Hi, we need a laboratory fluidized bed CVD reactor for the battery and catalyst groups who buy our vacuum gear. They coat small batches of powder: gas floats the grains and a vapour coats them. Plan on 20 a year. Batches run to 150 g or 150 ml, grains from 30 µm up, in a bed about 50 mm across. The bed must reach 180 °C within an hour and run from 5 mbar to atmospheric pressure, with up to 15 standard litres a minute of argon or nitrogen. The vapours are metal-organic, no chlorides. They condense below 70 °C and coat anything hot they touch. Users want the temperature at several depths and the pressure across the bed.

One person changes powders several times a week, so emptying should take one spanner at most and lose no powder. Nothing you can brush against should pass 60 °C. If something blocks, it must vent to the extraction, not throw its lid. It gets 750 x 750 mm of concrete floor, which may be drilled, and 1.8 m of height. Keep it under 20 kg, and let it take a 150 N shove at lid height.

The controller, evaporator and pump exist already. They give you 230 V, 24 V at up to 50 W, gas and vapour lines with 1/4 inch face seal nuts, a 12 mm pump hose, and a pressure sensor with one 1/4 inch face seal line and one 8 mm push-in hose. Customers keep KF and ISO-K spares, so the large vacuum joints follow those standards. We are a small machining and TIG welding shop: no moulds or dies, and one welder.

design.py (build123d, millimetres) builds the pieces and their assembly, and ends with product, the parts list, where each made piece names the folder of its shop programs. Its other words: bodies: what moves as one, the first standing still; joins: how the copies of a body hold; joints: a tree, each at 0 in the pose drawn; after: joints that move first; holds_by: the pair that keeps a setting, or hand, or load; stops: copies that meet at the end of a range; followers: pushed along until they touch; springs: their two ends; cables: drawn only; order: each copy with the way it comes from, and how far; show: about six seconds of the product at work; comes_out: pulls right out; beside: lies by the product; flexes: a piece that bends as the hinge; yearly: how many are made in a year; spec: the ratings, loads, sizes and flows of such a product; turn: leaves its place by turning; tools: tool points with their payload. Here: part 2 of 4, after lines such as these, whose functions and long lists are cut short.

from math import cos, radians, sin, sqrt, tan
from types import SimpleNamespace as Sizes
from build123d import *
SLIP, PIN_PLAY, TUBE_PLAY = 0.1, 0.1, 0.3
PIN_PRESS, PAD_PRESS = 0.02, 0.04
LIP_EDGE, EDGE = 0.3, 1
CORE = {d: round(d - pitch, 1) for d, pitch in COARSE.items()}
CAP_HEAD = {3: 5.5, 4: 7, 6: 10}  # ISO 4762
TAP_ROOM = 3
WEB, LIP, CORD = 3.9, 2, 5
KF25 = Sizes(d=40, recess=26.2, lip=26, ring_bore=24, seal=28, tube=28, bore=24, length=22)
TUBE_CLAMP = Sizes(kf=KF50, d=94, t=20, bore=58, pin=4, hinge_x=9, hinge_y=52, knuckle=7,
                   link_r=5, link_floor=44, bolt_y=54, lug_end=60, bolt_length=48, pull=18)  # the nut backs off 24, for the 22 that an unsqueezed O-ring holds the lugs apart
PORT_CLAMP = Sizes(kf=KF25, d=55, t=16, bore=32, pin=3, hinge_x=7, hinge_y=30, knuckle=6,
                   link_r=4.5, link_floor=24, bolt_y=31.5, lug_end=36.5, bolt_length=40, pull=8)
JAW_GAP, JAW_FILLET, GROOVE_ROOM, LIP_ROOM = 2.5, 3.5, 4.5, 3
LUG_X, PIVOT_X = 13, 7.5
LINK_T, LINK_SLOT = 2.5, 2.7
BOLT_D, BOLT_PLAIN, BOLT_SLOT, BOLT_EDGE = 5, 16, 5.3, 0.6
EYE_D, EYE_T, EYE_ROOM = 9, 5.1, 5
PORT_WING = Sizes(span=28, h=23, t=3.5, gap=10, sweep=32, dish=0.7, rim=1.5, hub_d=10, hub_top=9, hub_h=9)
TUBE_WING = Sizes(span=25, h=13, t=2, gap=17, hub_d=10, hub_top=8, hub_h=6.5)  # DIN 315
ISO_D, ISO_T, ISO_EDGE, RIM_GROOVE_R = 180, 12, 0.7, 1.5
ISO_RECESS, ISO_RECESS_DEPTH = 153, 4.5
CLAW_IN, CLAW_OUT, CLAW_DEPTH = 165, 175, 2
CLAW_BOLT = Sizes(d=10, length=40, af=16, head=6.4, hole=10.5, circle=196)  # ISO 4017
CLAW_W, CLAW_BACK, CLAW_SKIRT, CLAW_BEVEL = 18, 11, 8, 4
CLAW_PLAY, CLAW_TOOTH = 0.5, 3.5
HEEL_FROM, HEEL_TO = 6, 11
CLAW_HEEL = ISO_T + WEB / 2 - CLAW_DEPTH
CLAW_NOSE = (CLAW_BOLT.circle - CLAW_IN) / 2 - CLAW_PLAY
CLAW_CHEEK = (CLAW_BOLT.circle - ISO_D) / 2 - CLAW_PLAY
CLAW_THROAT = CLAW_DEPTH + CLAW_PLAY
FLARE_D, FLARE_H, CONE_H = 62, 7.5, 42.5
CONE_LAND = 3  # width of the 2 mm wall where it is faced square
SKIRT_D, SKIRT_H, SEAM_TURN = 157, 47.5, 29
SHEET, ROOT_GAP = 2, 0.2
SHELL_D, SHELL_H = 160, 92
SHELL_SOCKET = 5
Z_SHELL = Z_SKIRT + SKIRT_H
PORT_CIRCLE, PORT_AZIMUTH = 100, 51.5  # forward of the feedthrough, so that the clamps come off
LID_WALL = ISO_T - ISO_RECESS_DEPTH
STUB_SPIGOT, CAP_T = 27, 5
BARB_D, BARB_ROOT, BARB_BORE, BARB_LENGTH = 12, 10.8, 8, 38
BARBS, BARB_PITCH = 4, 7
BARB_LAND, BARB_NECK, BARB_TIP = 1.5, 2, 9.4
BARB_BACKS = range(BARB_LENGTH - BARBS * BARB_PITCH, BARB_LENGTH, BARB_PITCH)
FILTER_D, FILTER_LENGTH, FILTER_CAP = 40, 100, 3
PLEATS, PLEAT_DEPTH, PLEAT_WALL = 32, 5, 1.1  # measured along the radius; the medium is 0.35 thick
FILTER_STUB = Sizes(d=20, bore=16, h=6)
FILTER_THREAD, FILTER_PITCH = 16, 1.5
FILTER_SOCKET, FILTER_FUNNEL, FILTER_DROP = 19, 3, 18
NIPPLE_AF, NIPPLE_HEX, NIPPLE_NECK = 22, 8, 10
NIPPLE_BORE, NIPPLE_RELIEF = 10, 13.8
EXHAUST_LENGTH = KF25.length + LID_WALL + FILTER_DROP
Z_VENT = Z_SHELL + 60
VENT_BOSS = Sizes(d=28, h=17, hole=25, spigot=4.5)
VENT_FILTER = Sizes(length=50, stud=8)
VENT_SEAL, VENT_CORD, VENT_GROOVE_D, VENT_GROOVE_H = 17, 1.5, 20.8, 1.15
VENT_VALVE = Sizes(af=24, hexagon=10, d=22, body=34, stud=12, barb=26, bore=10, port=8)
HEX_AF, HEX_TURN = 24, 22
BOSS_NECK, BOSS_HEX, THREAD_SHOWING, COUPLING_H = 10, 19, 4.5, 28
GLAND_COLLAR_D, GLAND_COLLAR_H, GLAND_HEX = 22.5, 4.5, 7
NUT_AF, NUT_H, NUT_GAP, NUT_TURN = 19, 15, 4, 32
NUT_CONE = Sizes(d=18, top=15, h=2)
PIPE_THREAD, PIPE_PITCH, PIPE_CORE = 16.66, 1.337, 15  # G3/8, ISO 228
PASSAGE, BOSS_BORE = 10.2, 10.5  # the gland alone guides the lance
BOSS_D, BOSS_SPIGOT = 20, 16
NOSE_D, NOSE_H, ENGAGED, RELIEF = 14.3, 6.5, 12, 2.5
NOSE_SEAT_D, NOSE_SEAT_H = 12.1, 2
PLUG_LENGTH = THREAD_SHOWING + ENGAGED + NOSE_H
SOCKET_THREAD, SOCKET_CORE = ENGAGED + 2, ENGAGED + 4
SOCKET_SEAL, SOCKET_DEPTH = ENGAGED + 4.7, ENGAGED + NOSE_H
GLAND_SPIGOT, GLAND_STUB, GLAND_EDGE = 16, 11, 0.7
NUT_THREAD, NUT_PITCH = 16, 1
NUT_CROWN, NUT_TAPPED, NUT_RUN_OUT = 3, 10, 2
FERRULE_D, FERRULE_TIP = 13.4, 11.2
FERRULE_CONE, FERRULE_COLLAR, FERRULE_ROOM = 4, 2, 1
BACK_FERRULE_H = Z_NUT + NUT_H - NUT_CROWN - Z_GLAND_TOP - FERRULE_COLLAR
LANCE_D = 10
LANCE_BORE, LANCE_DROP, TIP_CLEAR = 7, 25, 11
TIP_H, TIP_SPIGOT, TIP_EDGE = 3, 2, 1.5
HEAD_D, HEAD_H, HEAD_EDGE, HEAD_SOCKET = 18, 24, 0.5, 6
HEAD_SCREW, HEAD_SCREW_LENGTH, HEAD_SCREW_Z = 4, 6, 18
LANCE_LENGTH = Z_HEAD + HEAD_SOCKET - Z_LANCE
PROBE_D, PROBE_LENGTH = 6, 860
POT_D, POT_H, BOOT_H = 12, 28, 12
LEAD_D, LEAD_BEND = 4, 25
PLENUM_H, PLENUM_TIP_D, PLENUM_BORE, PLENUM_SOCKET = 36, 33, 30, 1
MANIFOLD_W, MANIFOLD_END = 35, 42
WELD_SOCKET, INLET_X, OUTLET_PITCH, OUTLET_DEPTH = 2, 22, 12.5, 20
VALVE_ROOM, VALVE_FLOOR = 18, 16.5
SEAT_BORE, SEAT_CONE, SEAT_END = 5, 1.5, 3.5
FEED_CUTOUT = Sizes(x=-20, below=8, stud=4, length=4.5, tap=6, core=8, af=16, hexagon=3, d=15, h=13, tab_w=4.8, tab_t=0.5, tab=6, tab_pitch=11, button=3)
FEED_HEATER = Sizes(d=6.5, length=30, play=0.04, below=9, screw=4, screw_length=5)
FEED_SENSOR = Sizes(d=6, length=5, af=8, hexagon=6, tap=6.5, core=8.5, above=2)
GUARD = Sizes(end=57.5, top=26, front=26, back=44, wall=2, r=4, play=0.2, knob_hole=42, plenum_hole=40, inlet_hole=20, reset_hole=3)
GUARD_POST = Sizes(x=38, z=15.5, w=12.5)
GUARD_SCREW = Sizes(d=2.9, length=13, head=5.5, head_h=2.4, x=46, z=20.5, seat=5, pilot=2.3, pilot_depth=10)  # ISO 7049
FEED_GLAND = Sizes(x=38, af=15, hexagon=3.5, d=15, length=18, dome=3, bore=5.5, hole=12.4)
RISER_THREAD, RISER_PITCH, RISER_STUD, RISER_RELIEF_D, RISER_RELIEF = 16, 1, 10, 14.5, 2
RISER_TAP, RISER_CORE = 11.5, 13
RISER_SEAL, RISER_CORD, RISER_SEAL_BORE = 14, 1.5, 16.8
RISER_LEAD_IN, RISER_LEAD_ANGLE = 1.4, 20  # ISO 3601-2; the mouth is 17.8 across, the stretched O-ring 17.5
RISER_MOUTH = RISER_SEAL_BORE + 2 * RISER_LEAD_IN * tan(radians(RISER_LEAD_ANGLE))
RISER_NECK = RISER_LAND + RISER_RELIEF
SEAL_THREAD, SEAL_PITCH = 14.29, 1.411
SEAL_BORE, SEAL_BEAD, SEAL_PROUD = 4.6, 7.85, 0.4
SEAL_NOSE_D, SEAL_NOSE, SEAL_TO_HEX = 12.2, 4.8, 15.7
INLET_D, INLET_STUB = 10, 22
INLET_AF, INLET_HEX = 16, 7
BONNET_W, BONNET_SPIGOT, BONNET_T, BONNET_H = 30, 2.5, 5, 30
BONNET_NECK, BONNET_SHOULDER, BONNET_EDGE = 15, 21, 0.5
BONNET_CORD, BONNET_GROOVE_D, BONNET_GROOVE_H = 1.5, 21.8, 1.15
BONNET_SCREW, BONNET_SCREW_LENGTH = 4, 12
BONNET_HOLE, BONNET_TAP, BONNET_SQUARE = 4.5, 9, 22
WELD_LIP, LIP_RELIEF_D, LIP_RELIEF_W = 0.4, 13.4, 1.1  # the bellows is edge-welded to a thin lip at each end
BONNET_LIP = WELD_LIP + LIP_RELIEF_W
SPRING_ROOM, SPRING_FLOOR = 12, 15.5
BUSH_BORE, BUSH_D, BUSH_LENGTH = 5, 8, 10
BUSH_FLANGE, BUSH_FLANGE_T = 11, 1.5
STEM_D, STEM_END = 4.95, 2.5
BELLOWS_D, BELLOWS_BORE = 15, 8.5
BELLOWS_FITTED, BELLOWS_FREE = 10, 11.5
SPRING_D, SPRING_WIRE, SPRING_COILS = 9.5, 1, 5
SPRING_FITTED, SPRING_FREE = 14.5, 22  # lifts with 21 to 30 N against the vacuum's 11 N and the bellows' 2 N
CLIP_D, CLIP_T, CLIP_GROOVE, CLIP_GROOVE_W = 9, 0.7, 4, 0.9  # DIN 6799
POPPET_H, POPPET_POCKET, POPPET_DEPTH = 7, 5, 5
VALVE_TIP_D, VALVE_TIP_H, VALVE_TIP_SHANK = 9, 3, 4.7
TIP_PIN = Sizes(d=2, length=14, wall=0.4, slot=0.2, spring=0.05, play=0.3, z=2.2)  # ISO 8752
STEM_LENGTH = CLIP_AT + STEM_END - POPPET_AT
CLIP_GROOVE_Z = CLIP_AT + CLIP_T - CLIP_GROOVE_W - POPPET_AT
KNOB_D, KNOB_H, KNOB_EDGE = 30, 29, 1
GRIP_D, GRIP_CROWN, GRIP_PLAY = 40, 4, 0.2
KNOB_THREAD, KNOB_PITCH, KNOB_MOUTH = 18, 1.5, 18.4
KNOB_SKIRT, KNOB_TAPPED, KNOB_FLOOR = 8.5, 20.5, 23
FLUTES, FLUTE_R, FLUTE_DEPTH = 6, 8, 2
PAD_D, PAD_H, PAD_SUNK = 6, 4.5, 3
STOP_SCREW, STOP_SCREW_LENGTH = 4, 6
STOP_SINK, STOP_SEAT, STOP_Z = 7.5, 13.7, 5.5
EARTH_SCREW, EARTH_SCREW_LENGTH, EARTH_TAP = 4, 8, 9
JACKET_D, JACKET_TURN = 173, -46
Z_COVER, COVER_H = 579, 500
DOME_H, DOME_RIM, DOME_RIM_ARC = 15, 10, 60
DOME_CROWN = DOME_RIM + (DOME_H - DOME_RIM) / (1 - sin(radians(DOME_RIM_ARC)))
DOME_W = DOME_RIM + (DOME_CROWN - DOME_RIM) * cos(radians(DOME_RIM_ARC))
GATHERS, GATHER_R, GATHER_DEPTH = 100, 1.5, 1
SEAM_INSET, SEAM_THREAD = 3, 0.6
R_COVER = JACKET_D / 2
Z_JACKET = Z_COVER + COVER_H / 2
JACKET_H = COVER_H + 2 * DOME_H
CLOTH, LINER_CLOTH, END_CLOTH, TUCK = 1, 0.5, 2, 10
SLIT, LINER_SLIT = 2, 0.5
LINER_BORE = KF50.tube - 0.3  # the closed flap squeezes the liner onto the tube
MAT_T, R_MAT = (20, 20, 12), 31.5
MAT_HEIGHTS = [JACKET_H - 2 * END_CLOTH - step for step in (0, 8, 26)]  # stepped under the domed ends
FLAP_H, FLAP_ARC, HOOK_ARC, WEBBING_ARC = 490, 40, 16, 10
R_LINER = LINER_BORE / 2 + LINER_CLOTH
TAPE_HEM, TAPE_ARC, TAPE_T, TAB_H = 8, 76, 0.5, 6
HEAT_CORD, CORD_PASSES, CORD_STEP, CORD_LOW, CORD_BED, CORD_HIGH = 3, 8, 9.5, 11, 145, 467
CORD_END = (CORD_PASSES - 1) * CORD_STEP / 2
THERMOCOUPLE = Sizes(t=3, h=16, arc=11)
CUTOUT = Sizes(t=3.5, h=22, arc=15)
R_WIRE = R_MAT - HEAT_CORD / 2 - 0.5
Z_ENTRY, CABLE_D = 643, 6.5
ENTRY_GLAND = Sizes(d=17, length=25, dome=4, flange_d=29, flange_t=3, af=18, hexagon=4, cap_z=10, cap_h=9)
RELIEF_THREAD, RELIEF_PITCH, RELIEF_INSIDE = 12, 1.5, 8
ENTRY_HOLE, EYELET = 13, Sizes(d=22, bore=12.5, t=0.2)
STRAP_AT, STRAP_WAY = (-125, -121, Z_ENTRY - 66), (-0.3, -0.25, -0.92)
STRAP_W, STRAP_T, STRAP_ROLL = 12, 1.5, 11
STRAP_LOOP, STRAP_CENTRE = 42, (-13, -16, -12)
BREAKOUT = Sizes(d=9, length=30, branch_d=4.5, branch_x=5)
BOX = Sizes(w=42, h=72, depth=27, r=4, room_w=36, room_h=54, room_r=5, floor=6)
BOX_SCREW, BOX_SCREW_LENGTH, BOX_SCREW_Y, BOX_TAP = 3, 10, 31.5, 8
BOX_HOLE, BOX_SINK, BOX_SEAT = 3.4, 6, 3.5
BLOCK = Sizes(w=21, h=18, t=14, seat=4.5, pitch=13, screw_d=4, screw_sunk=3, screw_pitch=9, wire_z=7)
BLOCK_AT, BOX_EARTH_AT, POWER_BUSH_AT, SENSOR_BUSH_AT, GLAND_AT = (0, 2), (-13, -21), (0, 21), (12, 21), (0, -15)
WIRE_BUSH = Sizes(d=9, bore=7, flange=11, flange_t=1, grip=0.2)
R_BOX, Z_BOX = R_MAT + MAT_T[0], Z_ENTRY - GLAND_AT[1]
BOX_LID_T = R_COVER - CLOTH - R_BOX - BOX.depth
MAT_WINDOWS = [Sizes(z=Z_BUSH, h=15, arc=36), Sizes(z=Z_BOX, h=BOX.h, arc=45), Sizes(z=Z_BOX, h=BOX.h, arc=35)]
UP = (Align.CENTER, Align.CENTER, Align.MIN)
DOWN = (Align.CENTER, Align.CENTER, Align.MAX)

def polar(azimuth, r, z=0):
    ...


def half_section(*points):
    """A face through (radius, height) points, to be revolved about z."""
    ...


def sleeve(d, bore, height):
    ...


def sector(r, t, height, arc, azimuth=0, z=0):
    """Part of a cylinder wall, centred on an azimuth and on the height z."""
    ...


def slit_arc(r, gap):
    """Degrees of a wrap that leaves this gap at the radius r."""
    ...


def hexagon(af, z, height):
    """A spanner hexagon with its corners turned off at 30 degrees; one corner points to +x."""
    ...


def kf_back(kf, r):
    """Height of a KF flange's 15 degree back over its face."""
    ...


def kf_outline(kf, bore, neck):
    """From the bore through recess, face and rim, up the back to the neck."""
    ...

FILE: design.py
# Inlet manifold and its two valves


def make_manifold():
    """A valve room in each end; the inlets are toward -y, the two outlets toward +x, heater, sensor and cut-out toward +y. The gas valve is toward +z."""
    room, groove, step = VALVE_ROOM / 2, BONNET_GROOVE_D / 2, MANIFOLD_END - BONNET_GROOVE_H
    with BuildPart() as block:
        Box(MANIFOLD_W, MANIFOLD_W, MANIFOLD_END, align=UP)
        revolve(half_section((0, SEAT_END), (SEAT_BORE / 2, SEAT_END), (SEAT_BORE / 2, VALVE_FLOOR - SEAT_CONE), (SEAT_BORE / 2 + SEAT_CONE, VALVE_FLOOR), (room, VALVE_FLOOR),
                             (room, step), (groove, step), (groove, MANIFOLD_END), (0, MANIFOLD_END)), Axis.Z, mode=Mode.SUBTRACT)
        with Locations((0, 0, MANIFOLD_END)):
            with GridLocations(BONNET_SQUARE, BONNET_SQUARE, 2, 2):
                Hole(BONNET_SCREW / 2, BONNET_TAP)
                Hole(CORE[BONNET_SCREW] / 2, BONNET_TAP + TAP_ROOM)
        with Locations(Plane.XZ.offset(MANIFOLD_W / 2)):
            with Locations((0, INLET_X)):
                CounterBoreHole(SEAL_BORE / 2, (INLET_D + SLIP) / 2, WELD_SOCKET, MANIFOLD_W / 2)
        mirror(about=Plane.XY)
        with Locations(Plane.YZ.offset(MANIFOLD_W / 2)):
            with GridLocations(0, OUTLET_PITCH, 1, 2):
                Hole(SEAL_BORE / 2, OUTLET_DEPTH)
            with Locations((0, -OUTLET_PITCH / 2)):
                Hole(PLENUM_TIP_D / 2 + SLIP, PLENUM_SOCKET)
            with Locations((0, -OUTLET_PITCH / 2, -PLENUM_SOCKET)):
                Cone(RISER_SEAL_BORE / 2, RISER_MOUTH / 2, RISER_LEAD_IN, align=DOWN, mode=Mode.SUBTRACT)
                Hole(RISER_SEAL_BORE / 2, RISER_NECK)
                Hole(RISER_THREAD / 2, RISER_TAP)
                Hole((RISER_THREAD - RISER_PITCH) / 2, RISER_CORE)
        with Locations(Plane.XZ.offset(-MANIFOLD_W / 2)):
            with Locations((-FEED_HEATER.below, 0)):
                Hole(FEED_HEATER.d / 2)
            with Locations((FEED_SENSOR.above, 0)):
                Hole(FEED_SENSOR.d / 2, FEED_SENSOR.tap)
                Hole(CORE[FEED_SENSOR.d] / 2, FEED_SENSOR.core)
            with Locations((-FEED_CUTOUT.below, -FEED_CUTOUT.x)):
                Hole(FEED_CUTOUT.stud / 2, FEED_CUTOUT.tap)
                Hole(CORE[FEED_CUTOUT.stud] / 2, FEED_CUTOUT.core)
        with Locations(Plane.YZ.offset(-MANIFOLD_W / 2)):
            Hole(FEED_HEATER.screw / 2, MANIFOLD_W / 2 - FEED_HEATER.below)
    return block.part


def make_feed_heater():
    """Its lead leaves at z = 0."""
    with BuildPart() as heater:
        Cylinder((FEED_HEATER.d - FEED_HEATER.play) / 2, FEED_HEATER.length, align=DOWN)
    return heater.part


def make_feed_thermocouple():
    with BuildPart() as sensor:
        Cylinder(FEED_SENSOR.d / 2, FEED_SENSOR.length, align=DOWN)
        add(hexagon(FEED_SENSOR.af, 0, FEED_SENSOR.hexagon))
    return sensor.part


def make_feed_cutout():
    """Bimetal disc on a stud, with two tabs and the reset button; it bears on z = 0."""
    c = FEED_CUTOUT
    with BuildPart() as cutout:
        Cylinder(c.stud / 2, c.length, align=DOWN)
        add(hexagon(c.af, 0, c.hexagon))
        Cylinder(c.d / 2, c.h, align=UP)
        with Locations((0, 0, c.h)):
            Cylinder(c.button / 2, c.button, align=UP)
            with GridLocations(0, c.tab_pitch, 1, 2):
                Box(c.tab_w, c.tab_t, c.tab, align=UP)
    return cutout.part


def guard_screws():
    return [(x * GUARD_SCREW.x, z * GUARD_SCREW.z) for x in (-1, 1) for z in (-1, 1)]


def guard_half(side):
    """The guard toward -y or +y of the valves' axis. Four posts hold it by the block's corners; only knobs, glands and plenum come through."""
    g, block = GUARD, MANIFOLD_W + 2 * GUARD.play
    with BuildPart() as half:
        with Locations((0, (g.back - g.front) / 2, 0)):
            Box(2 * g.end, g.front + g.back, 2 * g.top)
            fillet(half.edges(), g.r)
        with BuildSketch(Plane.XZ.offset(g.wall - g.back)):
            RectangleRounded(2 * (g.end - g.wall), 2 * (g.top - g.wall), g.r - g.wall)
            with GridLocations(2 * GUARD_POST.x + GUARD_POST.w, GUARD_POST.z + g.top, 2, 2):
                Rectangle(GUARD_POST.w, g.top - GUARD_POST.z, mode=Mode.SUBTRACT)
        extrude(amount=g.front + g.back - 2 * g.wall, mode=Mode.SUBTRACT)
        Box(2 * (MANIFOLD_END + g.play), block, block, mode=Mode.SUBTRACT)
        with BuildSketch(Plane.YZ.offset(-g.end), Plane.YZ.offset(g.end)):
            Circle(g.knob_hole / 2)
        extrude(amount=g.r, both=True, mode=Mode.SUBTRACT)
        with Locations((OUTLET_PITCH / 2, 0, 0)):
            Cylinder(g.plenum_hole / 2, g.top, align=UP, mode=Mode.SUBTRACT)
        split(bisect_by=Plane((0, 0, 0), z_dir=(0, side, 0)))
    return half.part


def make_front_guard():
    with BuildPart() as guard:
        add(guard_half(-1))
        with Locations(Plane.XZ.offset(GUARD.front)):
            with GridLocations(2 * INLET_X, 0, 2, 1):
                Hole(GUARD.inlet_hole / 2)
            with Locations(*guard_screws()):
                CounterBoreHole(BOX_HOLE / 2, BOX_SINK / 2, GUARD.front - GUARD_SCREW.seat)
    return guard.part


def make_back_guard():
    """It carries the leads' gland; a pin through the small hole resets the cut-out."""
    with BuildPart() as guard:
        add(guard_half(1))
        with Locations(Plane.XZ):
            with Locations(*guard_screws()):
                Hole(GUARD_SCREW.pilot / 2, GUARD_SCREW.pilot_depth)
            with Locations((FEED_GLAND.x, 0)):
                Hole(FEED_GLAND.hole / 2)
            with Locations((FEED_CUTOUT.x, -FEED_CUTOUT.below)):
                Hole(GUARD.reset_hole / 2)
    return guard.part


def make_guard_screw():
    with BuildPart() as screw:
        Cylinder(GUARD_SCREW.head / 2, GUARD_SCREW.head_h, align=UP)
        fillet(screw.edges().group_by(Axis.Z)[-1], EDGE)
        Cylinder(GUARD_SCREW.d / 2, GUARD_SCREW.length, align=DOWN)
    return screw.part


def make_feed_gland():
    """Grips the heater's and the thermocouple's lead; its hexagon bears on z = 0."""
    g = FEED_GLAND
    with BuildPart() as gland:
        Cylinder(g.d / 2 - LIP_EDGE, g.length, align=UP)
        fillet(gland.edges().group_by(Axis.Z)[-1], g.dome)
        add(hexagon(g.af, 0, g.hexagon))
        Cylinder(RELIEF_THREAD / 2, RELIEF_INSIDE, align=DOWN)
        Hole(g.bore / 2)
    return gland.part


def make_bonnet():
    """Its spigot centres it and backs the O-ring; the knob's stop screw runs in the neck under the thread."""
    with BuildPart() as bonnet:
        Box(BONNET_W, BONNET_W, BONNET_T, align=UP)
        with GridLocations(BONNET_SQUARE, BONNET_SQUARE, 2, 2):
            Hole(BONNET_HOLE / 2)
        Cylinder((VALVE_ROOM - SLIP) / 2, BONNET_SPIGOT, align=DOWN)
        chamfer(bonnet.edges().group_by(Axis.Z)[0], BONNET_EDGE)
        with Locations((0, 0, -BONNET_SPIGOT - BONNET_LIP)):
            Cylinder(LIP_RELIEF_D / 2, BONNET_LIP, align=UP)
            Cylinder(BELLOWS_D / 2, WELD_LIP, align=UP)
        Cylinder(BONNET_NECK / 2, BONNET_SHOULDER, align=UP)
        with Locations((0, 0, BONNET_H)):
            Cylinder(KNOB_THREAD / 2, BONNET_H - BONNET_SHOULDER, align=DOWN)
            chamfer(bonnet.edges().group_by(Axis.Z)[-1], EDGE)
            CounterBoreHole((BUSH_D - PIN_PRESS) / 2, SPRING_ROOM / 2, BONNET_H - SPRING_FLOOR)
    return bonnet.part


def make_valve_stem():
    """The poppet's face is z = 0; the cross hole takes the pin that holds the tip."""
    with BuildPart() as stem:
        Cylinder(BELLOWS_D / 2, POPPET_H, align=UP)
        Cylinder(STEM_D / 2, STEM_LENGTH, align=UP)
        chamfer(stem.edges().group_by(Axis.Z)[-1], LIP_EDGE)
        with Locations((0, 0, CLIP_GROOVE_Z)):
            add(sleeve(CLIP_D, CLIP_GROOVE, CLIP_GROOVE_W), mode=Mode.SUBTRACT)
        with Locations((0, 0, POPPET_H - BONNET_LIP)):
            add(sleeve(VALVE_ROOM, LIP_RELIEF_D, LIP_RELIEF_W), mode=Mode.SUBTRACT)
        Cylinder(POPPET_POCKET / 2, POPPET_DEPTH, align=UP, mode=Mode.SUBTRACT)
        with BuildSketch(Plane.XZ):
            with Locations((0, TIP_PIN.z)):
                Circle(TIP_PIN.d / 2)
        extrude(amount=BELLOWS_D, both=True, mode=Mode.SUBTRACT)
    return stem.part


def make_valve_tip():
    """A 90 degree cone that shuts the seat. It hangs loosely on its pin, so that its shoulder, at z = 0, takes the thrust."""
    r, nose = VALVE_TIP_D / 2, SEAT_BORE / 2
    with BuildPart() as tip:
        revolve(half_section((0, -VALVE_TIP_H), (nose, -VALVE_TIP_H), (r, r - nose - VALVE_TIP_H), (r, 0), (0, 0)), Axis.Z)
        Cylinder((POPPET_POCKET - SLIP) / 2, VALVE_TIP_SHANK, align=UP)
        chamfer(tip.edges().group_by(Axis.Z)[-1], LIP_EDGE)
        with BuildSketch(Plane.XZ):
            with Locations((0, TIP_PIN.z)):
                Circle((TIP_PIN.d + TIP_PIN.play) / 2)
        extrude(amount=POPPET_POCKET, both=True, mode=Mode.SUBTRACT)
    return tip.part


def make_tip_pin():
    """Slotted spring pin; its bore and slot vent the pocket behind the tip."""
    with BuildPart() as pin:
        Cylinder((TIP_PIN.d + TIP_PIN.spring) / 2, TIP_PIN.length)
        Hole(TIP_PIN.d / 2 - TIP_PIN.wall)
        Box(TIP_PIN.d, TIP_PIN.slot, TIP_PIN.length, align=(Align.MIN, Align.CENTER, Align.CENTER), mode=Mode.SUBTRACT)
    return pin.part


def make_valve_bellows():  # the room that its folds fill
    return sleeve(BELLOWS_D, BELLOWS_BORE, BELLOWS_FITTED)


def make_valve_spring():  # the room that its coils fill
    return sleeve(SPRING_D, SPRING_D - 2 * SPRING_WIRE, SPRING_FITTED)


def make_stem_bush():
    """Flanged plain bearing; the flange's underside is z = 0."""
    with BuildPart() as bush:
        Cylinder(BUSH_FLANGE / 2, BUSH_FLANGE_T, align=UP)
        Cylinder(BUSH_D / 2, BUSH_LENGTH - BUSH_FLANGE_T, align=DOWN)
        Hole(BUSH_BORE / 2)
    return bush.part


def grip_plan():
    with BuildSketch() as plan:
        Circle(GRIP_D / 2)
        with PolarLocations(GRIP_D / 2 - FLUTE_DEPTH + FLUTE_R, FLUTES):
            Circle(FLUTE_R, mode=Mode.SUBTRACT)
        fillet(plan.vertices(), FLUTE_DEPTH)
    return plan.sketch


def fluted(height):
    with BuildPart() as blank:
        Cylinder(GRIP_D / 2, height, align=UP)
        chamfer(blank.edges().filter_by(GeomType.CIRCLE), KNOB_EDGE)
        extrude(grip_plan(), amount=height, mode=Mode.INTERSECT)
    return blank.part


def make_knob_grip():
    """Keeps the hand off the warm knob, and stays under 50 C. The stop screw's head stands in its cross hole and keys it."""
    with BuildPart() as grip:
        add(fluted(KNOB_H + GRIP_CROWN))
        Cylinder((KNOB_D + GRIP_PLAY) / 2, KNOB_H, align=UP, mode=Mode.SUBTRACT)
        with BuildSketch(Plane.XZ):
            with Locations((0, STOP_Z)):
                Circle((CAP_HEAD[STOP_SCREW] + GRIP_PLAY) / 2)
        extrude(amount=GRIP_D, mode=Mode.SUBTRACT)
    return grip.part


def make_valve_knob():
    """Screws onto the bonnet and pushes the stem."""
    with BuildPart() as knob:
        Cylinder(KNOB_D / 2, KNOB_H, align=UP)
        chamfer(knob.edges().filter_by(GeomType.CIRCLE), KNOB_EDGE)
        for d, depth in ((KNOB_MOUTH, KNOB_SKIRT), (KNOB_THREAD, KNOB_TAPPED), (KNOB_THREAD - KNOB_PITCH, KNOB_FLOOR), (PAD_D, KNOB_FLOOR + PAD_SUNK)):
            Cylinder(d / 2, depth, align=UP, mode=Mode.SUBTRACT)
        with Locations(Plane.XZ.offset(KNOB_D / 2)):
            with Locations((0, STOP_Z)):
                CounterBoreHole(STOP_SCREW / 2, STOP_SINK / 2, KNOB_D / 2 - STOP_SEAT, KNOB_D / 2)
    return knob.part


def make_thrust_pad():
    """Slips on the stem's end, so that the knob does not twist the bellows."""
    with BuildPart() as pad:
        Cylinder((PAD_D + PAD_PRESS) / 2, PAD_H, align=UP)
        chamfer(pad.edges().filter_by(GeomType.CIRCLE), LIP_EDGE)
    return pad.part


def make_inlet_gland():
    """Face seal 1/4 male on a weld stub; the bead's crest is z = 0."""
    bead, nose, thread = SEAL_BEAD / 2, SEAL_NOSE_D / 2, SEAL_THREAD / 2
    with BuildPart() as gland:
        revolve(half_section((0, SEAL_PROUD), (nose, SEAL_PROUD), (nose, SEAL_NOSE), (thread, SEAL_NOSE + EDGE),
                             (thread, SEAL_TO_HEX - RELIEF), (nose, SEAL_TO_HEX - RELIEF), (nose, SEAL_TO_HEX), (0, SEAL_TO_HEX)), Axis.Z)
        with Locations((0, 0, 2 * SEAL_PROUD)):
            Torus(bead, 2 * SEAL_PROUD)
        add(hexagon(INLET_AF, SEAL_TO_HEX, INLET_HEX))
        with Locations((0, 0, SEAL_TO_HEX + INLET_HEX)):
            Cylinder(INLET_D / 2, INLET_STUB, align=UP)
        Hole(SEAL_BORE / 2)
    return gland.part


# Disengagement chamber


def make_chamber_cone():
    """Rolled, with a butt-welded seam toward -y."""
    with BuildPart() as cone:
        revolve(half_section((FLARE_D / 2 - CONE_LAND, 0), (FLARE_D / 2, 0), (SKIRT_D / 2, CONE_H), (SKIRT_D / 2 - CONE_LAND, CONE_H)), Axis.Z)
        Box(ROOT_GAP, SKIRT_D, CONE_H, align=(Align.CENTER, Align.MAX, Align.MIN), mode=Mode.SUBTRACT)
    return cone.part


def make_chamber_skirt():
    """Rolled, with a butt-welded seam toward -y."""
    return sector(SKIRT_D / 2 - SHEET, SHEET, SKIRT_H, slit_arc(SKIRT_D / 2, ROOT_GAP), 180, SKIRT_H / 2)


def make_chamber_shell():
    with BuildPart() as shell:
        Cylinder(SHELL_D / 2, SHELL_H + SHELL_SOCKET, align=UP)
        chamfer(shell.edges().group_by(Axis.Z)[0], (SHELL_D - SKIRT_D) / 2)
        Hole(ISO_RECESS / 2)
        with BuildSketch(Plane.XZ):
            with Locations((0, Z_VENT - Z_SHELL)):
                Circle(VENT_BOSS.hole / 2)
        extrude(amount=-SHELL_D, mode=Mode.SUBTRACT)
    return shell.part


def make_vent_boss():
    """G3/8 port, ISO 228, with a recess for an O-ring; it is welded from inside, and its shoulder lies on the shell at z = 0."""
    with BuildPart() as boss:
        Cylinder((VENT_BOSS.hole - SLIP) / 2, VENT_BOSS.spigot, align=DOWN)
        Cylinder(VENT_BOSS.d / 2, VENT_BOSS.h, align=UP)
        with Locations((0, 0, VENT_BOSS.h)):
            CounterBoreHole(PIPE_THREAD / 2, VENT_GROOVE_D / 2, VENT_GROOVE_H)
    return boss.part


def make_relief_valve():
    """Check valve that the air holds shut under vacuum; its barb takes a 12 mm hose to the extraction. The shoulder is z = 0."""
    v = VENT_VALVE
    with BuildPart() as valve:
        Cylinder(PIPE_THREAD / 2, v.stud, align=DOWN)
        add(hexagon(v.af, 0, v.hexagon))
        Cylinder(v.d / 2, v.body, align=UP)
        Cylinder(BARB_ROOT / 2, v.body + v.barb, align=UP)
        with Locations(*[(0, 0, v.body + v.barb - k * BARB_PITCH) for k in range(1, BARBS)]):
            Cone(BARB_D / 2, BARB_ROOT / 2, BARB_PITCH - BARB_NECK, align=UP)
        Cylinder(v.bore / 2, v.stud, align=DOWN, mode=Mode.SUBTRACT)
        with Locations((0, 0, v.body)):
            Cylinder(v.port / 2, v.barb, align=UP, mode=Mode.SUBTRACT)
    return valve.part


def iso_blank(groove_z):
    """ISO-K 160 disc with the claw groove in its back, and in its rim the groove for a collar flange's retaining ring."""
    with BuildPart() as blank:
        Cylinder(ISO_D / 2, ISO_T, align=UP)
        chamfer(blank.edges().filter_by(GeomType.CIRCLE), ISO_EDGE)
        with Locations((0, 0, ISO_T / 2)):
            Torus(ISO_D / 2, RIM_GROOVE_R, mode=Mode.SUBTRACT)
        chamfer(blank.edges(Select.LAST).group_by(SortBy.LENGTH)[-1], LIP_EDGE)
        with Locations((0, 0, groove_z)):
            add(sleeve(CLAW_OUT, CLAW_IN, CLAW_DEPTH), mode=Mode.SUBTRACT)
        chamfer(blank.edges(Select.LAST).group_by(Axis.Z)[-1 if groove_z else 0], LIP_EDGE)
    return blank.part


def make_top_flange():
    with BuildPart() as flange:
        add(iso_blank(0))
        Cylinder(SHELL_D / 2 + SLIP, SHELL_SOCKET, align=UP, mode=Mode.SUBTRACT)
        Hole(ISO_RECESS / 2)
    return flange.part


# Lid


def make_lid():
    with BuildPart() as lid:
        add(iso_blank(ISO_T - CLAW_DEPTH))
        Cylinder(ISO_RECESS / 2, ISO_RECESS_DEPTH, align=UP, mode=Mode.SUBTRACT)
        Hole(BOSS_SPIGOT / 2)
        with Locations(*[polar(side * PORT_AZIMUTH, PORT_CIRCLE / 2) for side in (-1, 1)]):
            Hole(STUB_SPIGOT / 2)
    return lid.part


def stub_outline(length):
    spigot = (STUB_SPIGOT - SLIP) / 2
    return [*kf_outline(KF25, KF25.bore, KF25.tube), (KF25.tube / 2, KF25.length), (spigot, KF25.length), (spigot, length)]


def make_fill_stub():
    """KF25 stub, welded on the lid's vacuum side."""
    length = KF25.length + LID_WALL
    with BuildPart() as stub:
        revolve(half_section(*stub_outline(length), (KF25.bore / 2, length)), Axis.Z)
    return stub.part


def make_exhaust_stub():
    """KF25 stub that reaches through the lid and is tapped for the filter."""
    floor = EXHAUST_LENGTH - FILTER_SOCKET
    socket = [(FILTER_THREAD / 2, EXHAUST_LENGTH), (FILTER_THREAD / 2, floor), (KF25.bore / 2, floor - FILTER_FUNNEL)]
    with BuildPart() as stub:
        revolve(half_section(*stub_outline(EXHAUST_LENGTH), *socket), Axis.Z)
    return stub.part


def make_filter_nipple():
    """Its shoulder is z = 0, the thread above it."""
    r, core = FILTER_THREAD / 2, NIPPLE_RELIEF / 2
    with BuildPart() as nipple:
        revolve(half_section((0, 0), (core, 0), (core, RELIEF), (r, RELIEF), (r, FILTER_SOCKET - EDGE), (r - EDGE, FILTER_SOCKET), (0, FILTER_SOCKET)), Axis.Z)
        add(hexagon(NIPPLE_AF, -NIPPLE_HEX, NIPPLE_HEX))
        Cylinder(FILTER_STUB.d / 2, NIPPLE_HEX + NIPPLE_NECK, align=DOWN)
        Hole(NIPPLE_BORE / 2)
    return nipple.part


def pleats(r):
    with BuildSketch() as star:
        Polygon(*[polar(180 * k / PLEATS, r - k % 2 * PLEAT_DEPTH)[:2] for k in range(2 * PLEATS)], align=None)
    return star.sketch


def filter_element(length):
    """A pleated sleeve between two caps, hanging from a stub that ends at z = 0."""
    crest, top, pleated = FILTER_D / 2 - LIP_EDGE, -FILTER_STUB.h, length - 2 * FILTER_CAP
    with BuildPart() as element:
        with BuildSketch(Plane.XY.offset(top - FILTER_CAP)):
            add(pleats(crest))
            add(pleats(crest - PLEAT_WALL), mode=Mode.SUBTRACT)
        extrude(amount=-pleated)
        with Locations((0, 0, top), (0, 0, top - FILTER_CAP - pleated)):
            Cylinder(FILTER_D / 2, FILTER_CAP, align=DOWN)
        Cylinder(FILTER_STUB.d / 2, FILTER_STUB.h, align=DOWN)
        Hole(FILTER_STUB.bore / 2, FILTER_STUB.h + FILTER_CAP)
    return element.part


def make_filter_cup():
    return filter_element(FILTER_LENGTH)


def make_vent_filter():
    """Screws into the vent boss from inside, G3/8, so that no powder reaches the relief valve's seat or leaves through it."""
    with BuildPart() as element:
        add(filter_element(VENT_FILTER.length))
        add(sleeve(PIPE_THREAD, VENT_VALVE.bore, VENT_FILTER.stud))
        with Locations((0, 0, -FILTER_STUB.h)):
            add(sleeve(FILTER_STUB.d, VENT_VALVE.bore, FILTER_STUB.h))
    return element.part


def make_fill_cap():
    """KF25 blank flange."""
    with BuildPart() as cap:
        revolve(half_section(*kf_outline(KF25, 0, KF25.tube), (KF25.tube / 2, CAP_T), (0, CAP_T)), Axis.Z)
    return cap.part


def make_hose_barb():
    """KF25 flange with a barb for 12 mm hose."""
    teeth = [point for z in BARB_BACKS for point in ((BARB_ROOT / 2, z - BARB_NECK), (BARB_ROOT / 2, z), (BARB_D / 2, z), (BARB_D / 2, z + BARB_LAND))]
    with BuildPart() as barb:
        revolve(half_section(*kf_outline(KF25, BARB_BORE, KF25.tube), (KF25.tube / 2, CAP_T), (BARB_ROOT / 2, CAP_T), *teeth,
                             (BARB_ROOT / 2, BARB_LENGTH - EDGE), (BARB_TIP / 2, BARB_LENGTH), (BARB_BORE / 2, BARB_LENGTH)), Axis.Z)
    return barb.part


# Lid claws


def claw_plan():
    with BuildSketch() as plan:
        with Locations((HEEL_TO, 0)):
            RectangleRounded(CLAW_NOSE + HEEL_TO, CLAW_W, 2 * EDGE, align=(Align.MAX, Align.CENTER))
    return plan.sketch


def claw(hole):
    """Half a double claw. The tooth points to -x and bears at z = 0 on the floor of an ISO-K claw groove; the skirt lies along the flange's rim.
    The heels of the two halves meet behind the bolt, so that it is only pulled: 10 N m give 86 MPa in the bolt and 1.9 kN at the tooth."""
    with BuildPart() as half:
        extrude(claw_plan(), amount=CLAW_BACK)
        extrude(claw_plan(), amount=-CLAW_HEEL)
        chamfer(half.edges().group_by(Axis.Z)[-1], LIP_EDGE)
        with BuildSketch(Plane.XZ):
            with Locations((-CLAW_CHEEK, 0)):
                Rectangle(CLAW_NOSE, CLAW_SKIRT, align=Align.MAX)
                Rectangle(CLAW_NOSE - CLAW_TOOTH - CLAW_CHEEK, CLAW_THROAT, align=(Align.MAX, Align.MIN))
            with Locations((HEEL_FROM, -CLAW_SKIRT)):
                Rectangle(2 * CLAW_NOSE, CLAW_HEEL, align=Align.MAX)
            with Locations((-CLAW_NOSE, CLAW_BACK)):
                RegularPolygon(CLAW_BEVEL, 4)
        extrude(amount=CLAW_W, both=True, mode=Mode.SUBTRACT)
        Hole(hole / 2)
    return half.part


def make_sliding_claw():
    return claw(CLAW_BOLT.hole)


def make_tapped_claw():
    return claw(CLAW_BOLT.d)


# Feedthrough and lance


def pipe_plug(z):
    """Half section of a G3/8 male end on a shoulder at z; its nose carries an O-ring and bottoms in the socket."""
    r, end, step = PIPE_THREAD / 2, THREAD_SHOWING + ENGAGED, PLUG_LENGTH - NOSE_SEAT_H
    outline = ((0, 0), (r, 0), (r, end - EDGE), (NOSE_D / 2, end), (NOSE_D / 2, step), (NOSE_SEAT_D / 2, step), (NOSE_SEAT_D / 2, PLUG_LENGTH), (0, PLUG_LENGTH))
    return half_section(*[(x, z + h) for x, h in outline])


def make_lid_boss():
    with BuildPart() as boss:
        Cylinder((BOSS_SPIGOT - SLIP) / 2, LID_WALL, align=DOWN)
        Cylinder(BOSS_D / 2, BOSS_NECK, align=UP)
        add(hexagon(HEX_AF, BOSS_NECK, BOSS_HEX))
        revolve(pipe_plug(BOSS_NECK + BOSS_HEX), Axis.Z)
        Hole(BOSS_BORE / 2)
    return boss.part

def make_coupling():
    """G3/8 socket, in which a cone leads the O-ring into the sealing bore; the recess on top centres the gland."""
    r, core, seal = PIPE_THREAD / 2, PIPE_CORE / 2, (NOSE_D + SLIP) / 2
    with BuildPart() as coupling:
        add(hexagon(HEX_AF, 0, COUPLING_H))
        revolve(half_section((0, 0), (r, 0), (r, SOCKET_THREAD), (core, SOCKET_THREAD), (core, SOCKET_CORE), (seal, SOCKET_SEAL), (seal, SOCKET_DEPTH), (0, SOCKET_DEPTH)), Axis.Z, mode=Mode.SUBTRACT)
        with Locations((0, 0, COUPLING_H)):
            CounterBoreHole(BOSS_BORE / 2, GLAND_SPIGOT / 2, WELD_SOCKET + 2 * SLIP)
    return coupling.part


def make_gland_body():
    with BuildPart() as body:
        Cylinder(GLAND_COLLAR_D / 2, GLAND_COLLAR_H, align=DOWN)
        Cylinder((GLAND_SPIGOT - SLIP) / 2, GLAND_COLLAR_H + WELD_SOCKET, align=DOWN)
        add(hexagon(HEX_AF, 0, GLAND_HEX))
        with Locations((0, 0, GLAND_HEX + GLAND_STUB)):
            Cylinder(NUT_THREAD / 2, GLAND_STUB, align=DOWN)
            chamfer(body.edges().group_by(Axis.Z)[-1], GLAND_EDGE)
            Cone(FERRULE_TIP / 2, FERRULE_D / 2, FERRULE_CONE, align=DOWN, mode=Mode.SUBTRACT)
            CounterBoreHole(PASSAGE / 2, FERRULE_TIP / 2, FERRULE_CONE + FERRULE_ROOM)
    return body.part


def make_front_ferrule():
    """The nut wedges it between the gland's cone and the lance."""
    with BuildPart() as ferrule:
        revolve(half_section((LANCE_D / 2, -FERRULE_CONE), (FERRULE_TIP / 2, -FERRULE_CONE), (FERRULE_D / 2, 0), (FERRULE_D / 2, FERRULE_COLLAR), (LANCE_D / 2, FERRULE_COLLAR)), Axis.Z)
    return ferrule.part


def make_back_ferrule():
    return sleeve(FERRULE_D, LANCE_D + SLIP, BACK_FERRULE_H)


def make_gland_nut():
    with BuildPart() as nut:
        add(hexagon(NUT_AF, 0, NUT_H - NUT_CONE.h))
        with Locations((0, 0, NUT_H)):
            Cone(NUT_CONE.d / 2, NUT_CONE.top / 2, NUT_CONE.h, align=DOWN)
        Cylinder((NUT_THREAD - NUT_PITCH) / 2, NUT_H - NUT_CROWN, align=UP, mode=Mode.SUBTRACT)
        Cylinder(NUT_THREAD / 2, NUT_TAPPED, align=UP, mode=Mode.SUBTRACT)
        Hole(PASSAGE / 2)
    return nut.part


def make_lance_tube():
    return sleeve(LANCE_D, LANCE_BORE, LANCE_LENGTH)


def make_lance_tip():
    with BuildPart() as tip:
        Cylinder(LANCE_D / 2, TIP_H, align=DOWN)
        chamfer(tip.edges().group_by(Axis.Z)[0], TIP_EDGE)
        Cylinder((LANCE_BORE - 2 * SLIP) / 2, TIP_SPIGOT, align=UP)
    return tip.part


def make_lance_head():
    with BuildPart() as head:
        Cylinder(HEAD_D / 2, HEAD_H, align=UP)
        chamfer(head.edges().filter_by(GeomType.CIRCLE), HEAD_EDGE)
        Cylinder((LANCE_D + SLIP) / 2, HEAD_SOCKET, align=UP, mode=Mode.SUBTRACT)
        Hole((PROBE_D + SLIP) / 2)
        with BuildSketch(Plane.XZ):
            with Locations((0, HEAD_SCREW_Z)):
                Circle(HEAD_SCREW / 2)
        extrude(amount=-HEAD_D, mode=Mode.SUBTRACT)
    return head.part


def make_bed_probe():
    """Five type K junctions in one sheath, spliced to a ten-core lead in the potted sleeve."""
    with BuildPart() as probe:
        Cylinder(POT_D / 2, POT_H, align=UP)
        chamfer(probe.edges().filter_by(GeomType.CIRCLE), EDGE)
        Cylinder(PROBE_D / 2, PROBE_LENGTH, align=DOWN)
        with Locations((0, 0, POT_H)):
            Cone(LEAD_D, PROBE_D / 2, BOOT_H, align=UP)
    return probe.part


# Hinged clamps


def jaw_plan(c, side):
    with BuildSketch() as plan:
        Circle(c.d / 2)
        Rectangle(2 * LUG_X, c.lug_end, align=(Align.CENTER, Align.MAX))
        with Locations((side * c.hinge_x, c.hinge_y / 2)):
            SlotCenterToCenter(c.hinge_y, 2 * c.knuckle, rotation=90)
        with Locations((side * c.hinge_x / 2, 0)):
            Rectangle(c.hinge_x, c.hinge_y - 2, align=(Align.CENTER, Align.MIN))
        split(bisect_by=Plane((side * JAW_GAP / 2, 0, 0), z_dir=(side, 0, 0)))
        fillet([v for v in plan.vertices() if abs(Vector(v).length - c.d / 2) < 0.01 and abs(v.Y) > 1 and abs(v.X) > c.hinge_x], JAW_FILLET)
        fillet(plan.vertices().group_by(Axis.Y)[0], EDGE)
        RectangleRounded(2 * c.hinge_x, c.kf.d + LIP_ROOM, JAW_FILLET, mode=Mode.SUBTRACT)  # the lips stop short, to swing clear of the flanges
        Circle(c.bore / 2, mode=Mode.SUBTRACT)
    return plan.sketch


def jaw_groove(c):
    """Radius and half width just inside the bore, and at the root."""
    return [(r, WEB / 2 + kf_back(c.kf, r)) for r in (c.bore / 2 - 1, (c.kf.d + GROOVE_ROOM) / 2)]


def jaw_pins(c, side):
    return [(side * c.hinge_x, c.hinge_y)] + [(-PIVOT_X, -c.bolt_y)] * (side < 0)


def jaw(c, side):
    """Half a KF clamp, slotted for the link at one end and forked for the bolt at the other. The half toward -x carries the bolt's pin."""
    (r_bore, mouth), (r_root, root) = jaw_groove(c)
    with BuildPart() as half:
        extrude(jaw_plan(c, side), amount=c.t / 2, both=True)
        revolve(half_section((r_bore, -mouth), (r_root, -root), (r_root, root), (r_bore, mouth)), Axis.Z, mode=Mode.SUBTRACT)
        with Locations((0, c.link_floor)):
            Box(c.d, c.d, LINK_SLOT, align=(Align.CENTER, Align.MIN, Align.CENTER), mode=Mode.SUBTRACT)
        with Locations((0, EYE_ROOM - c.bolt_y)):
            Box(c.d, c.d, BOLT_SLOT, align=(Align.CENTER, Align.MAX, Align.CENTER), mode=Mode.SUBTRACT)
        with Locations(*jaw_pins(c, side)):
            Hole((c.pin - PIN_PRESS) / 2)
    return half.part


def link(c):
    with BuildPart() as plate:
        with BuildSketch():
            SlotCenterToCenter(2 * c.hinge_x, 2 * c.link_r)
            with GridLocations(2 * c.hinge_x, 0, 2, 1):
                Circle((c.pin + PIN_PLAY) / 2, mode=Mode.SUBTRACT)
        extrude(amount=LINK_T / 2, both=True)
    return plate.part


def swing_bolt(c):
    """M5 eye bolt along x; the eye is a ball with two flats."""
    with BuildPart() as bolt:
        with Locations(Plane.YZ):
            Cylinder(BOLT_D / 2, c.bolt_length, align=UP)
        chamfer(bolt.edges().group_by(Axis.X)[-1], BOLT_EDGE)
        with Locations(Plane.YZ):
            Sphere(EYE_D / 2)
        Box(3 * c.bolt_length, 2 * EYE_D, EYE_T, mode=Mode.INTERSECT)
        Hole((c.pin + PIN_PLAY) / 2)
    return bolt.part


def make_tube_pivot_jaw():
    return jaw(TUBE_CLAMP, -1)


def make_tube_fork_jaw():
    return jaw(TUBE_CLAMP, 1)


def make_tube_link():
    return link(TUBE_CLAMP)


def make_tube_swing_bolt():
    return swing_bolt(TUBE_CLAMP)


def make_port_pivot_jaw():
    return jaw(PORT_CLAMP, -1)


def make_port_fork_jaw():
    return jaw(PORT_CLAMP, 1)


def make_port_link():
    return link(PORT_CLAMP)


def make_port_swing_bolt():
    return swing_bolt(PORT_CLAMP)


def make_port_wing_nut():
    """M5, with long square wings that are dished on both faces."""
    w = PORT_WING
    root, tip = (w.hub_d / 2 - EDGE, EDGE), (w.span / 2, w.h)
    with BuildPart() as nut:
        with BuildSketch(Plane.XZ) as wing:
            with BuildLine():
                Polyline(root, (w.hub_top / 2 - EDGE, w.hub_h), (w.gap / 2, w.hub_h + EDGE), (w.gap / 2, w.h), tip)
                RadiusArc(tip, root, w.sweep)
            make_face()
        extrude(amount=w.t / 2, both=True)
        with BuildSketch(Plane.XZ.offset(w.t / 2), Plane.XZ.offset(-w.t / 2)):
            add(wing.sketch_local)
            split(bisect_by=Plane.ZX.offset(w.hub_h + EDGE))
            offset(amount=-w.rim)
        extrude(amount=w.dish, both=True, mode=Mode.SUBTRACT)
        mirror(about=Plane.YZ)
        Cone(w.hub_d / 2, w.hub_top / 2, w.hub_h, align=UP)
        Hole(BOLT_D / 2)
    return nut.part


def make_tube_wing_nut():
    """DIN 315 M5."""
    w, root = TUBE_WING, TUBE_WING.hub_top / 2 - EDGE
    with BuildPart() as nut:
        with BuildSketch(Plane.XZ):
            Polygon((root, EDGE), (w.gap / 2 + EDGE, w.hub_h), (w.span / 2, w.h - w.t), (w.gap / 2, w.h), (root, w.hub_h), align=None)
            mirror(about=Plane.YZ)
        extrude(amount=w.t / 2, both=True)
        Cone(w.hub_d / 2, w.hub_top / 2, w.hub_h, align=UP)
        Hole(BOLT_D / 2)
    return nut.part


# Heating jacket; liner, mats and cover have their origin at its middle


def make_jacket_liner():
    return sector(LINER_BORE / 2, LINER_CLOTH, JACKET_H, slit_arc(LINER_BORE / 2, LINER_SLIT))


def mat(layer):
    """One wrap of insulation, with a window for the terminal box or its wires."""
    r, t, window = R_MAT + sum(MAT_T[:layer]), MAT_T[layer], MAT_WINDOWS[layer]
    with BuildPart() as wrap:
        add(sector(r, t, MAT_HEIGHTS[layer], slit_arc(r, SLIT + 2 * CLOTH)))
        add(sector(r - 1, t + 2, window.h, window.arc, z=window.z - Z_JACKET), mode=Mode.SUBTRACT)
    return wrap.part


def make_inner_mat():
    return mat(0)


def make_middle_mat():
    return mat(1)


def make_outer_mat():
    return mat(2)


def make_jacket_cover():
    with BuildPart() as cover:
        add(sector(R_COVER - CLOTH, CLOTH, COVER_H, slit_arc(R_COVER, SLIT)))
        with BuildSketch(Plane.XZ):
            with Locations((0, Z_ENTRY - Z_JACKET)):
                Circle(ENTRY_HOLE / 2)
        extrude(amount=JACKET_D, mode=Mode.SUBTRACT)
    return cover.part


def make_cover_seam():
    """The row of stitches that joins the cover to an end."""
    return sector(R_COVER, SEAM_THREAD, SEAM_THREAD, slit_arc(R_COVER, SLIT + 2 * SEAM_INSET))


def dome(inset):
    """The padded end of the jacket, gathered round its rim where it is tucked under the cover; z = 0 is the cover's edge."""
    rim_centre = R_COVER - CLOTH - DOME_RIM
    with BuildPart() as pad:
        with BuildSketch(Plane.YZ):
            with BuildLine():
                rim = CenterArc((rim_centre, 0), DOME_RIM - inset, 0, DOME_RIM_ARC)
                crown = JernArc(rim @ 1, rim % 1, DOME_CROWN - inset, 90 - DOME_RIM_ARC)
                Polyline(crown @ 1, (0, DOME_H - inset), (0, -TUCK), ((rim @ 0).X, -TUCK), rim @ 0)
            make_face()
        revolve(axis=Axis.Z)
        with PolarLocations(rim_centre, GATHERS, start_angle=180 / GATHERS):
            with Locations(Rot(0, -DOME_RIM_ARC / 2, 0) * Pos(DOME_RIM - GATHER_DEPTH + GATHER_R, 0, 0)):
                Cylinder(GATHER_R + inset, DOME_H, mode=Mode.SUBTRACT)
    return pad.part


def make_jacket_end():
    with BuildPart() as end:
        add(dome(0))
        add(dome(END_CLOTH), mode=Mode.SUBTRACT)
        Hole(R_LINER)
        Box(SLIT, JACKET_D, JACKET_D, align=(Align.CENTER, Align.MIN, Align.CENTER), mode=Mode.SUBTRACT)
    return end.part


def make_slit_facing():
    """Closes the cut ends of the mats; x is the radius."""
    outer, flat, top = R_MAT + sum(MAT_T), R_COVER - CLOTH - DOME_W, JACKET_H / 2 - END_CLOTH
    with BuildPart() as facing:
        with BuildSketch():
            with BuildLine():
                Polyline((flat, top), (R_MAT, top), (R_MAT, 0), (outer, 0), (outer, COVER_H / 2))
                TangentArc((flat, top), (outer, COVER_H / 2), tangent=(1, 0))
            make_face()
            mirror(about=Plane.XZ)
        extrude(amount=CLOTH / 2, both=True)
    return facing.part


def make_closure_flap():
    return sector(R_COVER + 2 * CLOTH, CLOTH, FLAP_H, FLAP_ARC, 180)


def make_flap_webbing():
    return sector(R_COVER, 2 * CLOTH, FLAP_H, WEBBING_ARC, 180 - (FLAP_ARC - WEBBING_ARC) / 2)


def make_closure_tape(layer):
    return sector(R_COVER + layer * CLOTH, CLOTH, FLAP_H, HOOK_ARC, 180 + (FLAP_ARC - HOOK_ARC) / 2)


def make_heating_tape(top):
    """Braided heating cord on a woven band, in eight passes of which two end at top; both ends and the braid's earth tab are at the bottom."""
    passes = [k * CORD_STEP - CORD_END for k in range(CORD_PASSES)]
    levels, turn = (0, CORD_BED, CORD_LOW, top, CORD_LOW, CORD_BED, CORD_LOW, CORD_BED, 0), R_WIRE * sin(radians(CORD_STEP / 2))
    with BuildPart() as tape:
        with BuildLine() as path:
            for k, azimuth in enumerate(passes):
                run = Line(polar(azimuth, R_WIRE, levels[k]), polar(azimuth, R_WIRE, levels[k + 1]))
                if k < len(passes) - 1:
                    onward = Vector(polar(passes[k + 1], R_WIRE, levels[k + 1]))
                    ThreePointArc(run @ 1, (run @ 1 + onward) / 2 + (run % 1) * turn, onward)
        with BuildSketch():
            with Locations(polar(passes[0], R_WIRE)):
                Circle(HEAT_CORD / 2)
        sweep(path=path.line)
        add(sector(R_LINER, TAPE_T, top + TAPE_HEM, TAPE_ARC, z=(top + TAPE_HEM) / 2))
        add(sector(R_LINER, HEAT_CORD, TAB_H, CORD_STEP, z=TAB_H / 2))
    return tape.part


def make_jacket_thermocouple():
    return sector(R_LINER, THERMOCOUPLE.t, THERMOCOUPLE.h, THERMOCOUPLE.arc, z=THERMOCOUPLE.h / 2)


def make_thermal_cutout():
    return sector(R_LINER, CUTOUT.t, CUTOUT.h, CUTOUT.arc, z=CUTOUT.h / 2)


def make_terminal_box():
    """Shuts in and carries the mains terminals, and is earthed."""
    with BuildPart() as box:
        with BuildSketch():
            RectangleRounded(BOX.w, BOX.h, BOX.r)
        extrude(amount=BOX.depth)
        with BuildSketch(Plane.XY.offset(BOX.floor)):
            RectangleRounded(BOX.room_w, BOX.room_h, BOX.room_r)
        extrude(amount=BOX.depth, mode=Mode.SUBTRACT)
        for place, d in ((BLOCK_AT, BOX_SCREW), (BOX_EARTH_AT, EARTH_SCREW), (POWER_BUSH_AT, WIRE_BUSH.d), (SENSOR_BUSH_AT, WIRE_BUSH.d)):
            with Locations(place):
                Hole(d / 2)
        with Locations((0, -BOX_SCREW_Y, BOX.depth), (0, BOX_SCREW_Y, BOX.depth)):
            Hole(BOX_SCREW / 2, BOX_TAP)
            Hole(CORE[BOX_SCREW] / 2, BOX_TAP + TAP_ROOM)
    return box.part


def box_lid_section():
    """Flat on the box, and curved to the jacket's cover."""
    with BuildSketch(Plane.XZ) as section:
        with Locations((0, -R_BOX - BOX.depth)):
            Circle(R_COVER - CLOTH)
        Rectangle(BOX.w, 2 * BOX_LID_T, align=(Align.CENTER, Align.MIN), mode=Mode.INTERSECT)
    return section.sketch


def make_box_lid():
    """The cable gland screws into it and clamps the cover, so a pull on the cable bears on 30 cm2 of cloth and never reaches the terminals."""
    with BuildPart() as lid:
        extrude(box_lid_section(), amount=BOX.h / 2, both=True)
        with Locations(GLAND_AT):
            Hole(RELIEF_THREAD / 2)
        with Locations((0, -BOX_SCREW_Y, BOX_LID_T), (0, BOX_SCREW_Y, BOX_LID_T)):
            CounterBoreHole(BOX_HOLE / 2, BOX_SINK / 2, BOX_LID_T - BOX_SEAT)
    return lid.part


def make_terminal_block():
    """Two poles side by side; wires enter along y, and the screws face the box's opening."""
    with BuildPart() as block:
        Box(BLOCK.w, BLOCK.h, BLOCK.t, align=UP)
        with Locations((0, 0, BLOCK.t)):
            CounterBoreHole(BOX_HOLE / 2, BOX_SINK / 2, BLOCK.t - BLOCK.seat)
            with GridLocations(BLOCK.pitch, BLOCK.screw_pitch, 2, 2):
                Hole(BLOCK.screw_d / 2, BLOCK.screw_sunk)
    return block.part


def make_wire_bush():
    with BuildPart() as bush:
        Cylinder(WIRE_BUSH.flange / 2, WIRE_BUSH.flange_t, align=UP)
        Cylinder((WIRE_BUSH.d + WIRE_BUSH.grip) / 2, BOX.floor, align=DOWN)
        Hole(WIRE_BUSH.bore / 2)
    return bush.part


def make_cover_eyelet():
    """Binds the cable's hole; its teeth bite the cover's foil, and the gland presses it onto the earthed lid. The jacket's axis is z."""
    with BuildPart() as eyelet:
        with BuildSketch(Plane.XZ):
            Circle(EYELET.d / 2)
        extrude(amount=JACKET_D)
        add(sector(R_COVER - CLOTH + EYELET.t, CLOTH - 2 * EYELET.t, BOX.h, 90), mode=Mode.SUBTRACT)
        for d, mode in ((ENTRY_HOLE, Mode.ADD), (EYELET.bore, Mode.SUBTRACT)):
            with BuildSketch(Plane.XZ):
                Circle(d / 2)
            extrude(amount=JACKET_D, mode=mode)
        add(sector(R_COVER - CLOTH, CLOTH, BOX.h, 90), mode=Mode.INTERSECT)
    return eyelet.part


def make_strain_relief():
    """Flanged cable gland; the flange lies on z = 0."""
    g = ENTRY_GLAND
    with BuildPart() as relief:
        Cylinder(g.flange_d / 2, g.flange_t, align=UP)
        chamfer(relief.edges().group_by(Axis.Z)[-1], EDGE)
        Cylinder(g.d / 2, g.length, align=UP)
        fillet(relief.edges().group_by(Axis.Z)[-1], g.dome)
        add(hexagon(g.af, g.flange_t, g.hexagon))
        add(hexagon(g.af, g.cap_z, g.cap_h))
        Cylinder(RELIEF_THREAD / 2, RELIEF_INSIDE, align=DOWN)
        Hole(CABLE_D / 2)
    return relief.part


def make_cable_strap():
    """Hook-and-loop strap: a few turns round the cable, the rest closed to a loop."""
    along = Plane((0, 0, 0), z_dir=STRAP_WAY)
    with BuildPart() as strap:
        with Locations(STRAP_CENTRE):
            add(sleeve(STRAP_LOOP, STRAP_LOOP - 2 * STRAP_T, STRAP_W))
        with Locations(along):
            Cylinder(STRAP_ROLL / 2, 2 * STRAP_W)
            Cylinder(CABLE_D / 2, 4 * STRAP_W, mode=Mode.SUBTRACT)
    return strap.part


# Standard parts


def make_cable_breakout():
    """Where the thermocouple's pair leaves the heater cable."""
    with BuildPart() as boot:
        with BuildSketch():
            Circle(BREAKOUT.d / 2)
            with Locations((BREAKOUT.branch_x, 0)):
                Circle(BREAKOUT.branch_d / 2)
            Circle(CABLE_D / 2, mode=Mode.SUBTRACT)
        extrude(amount=BREAKOUT.length)
    return boot.part
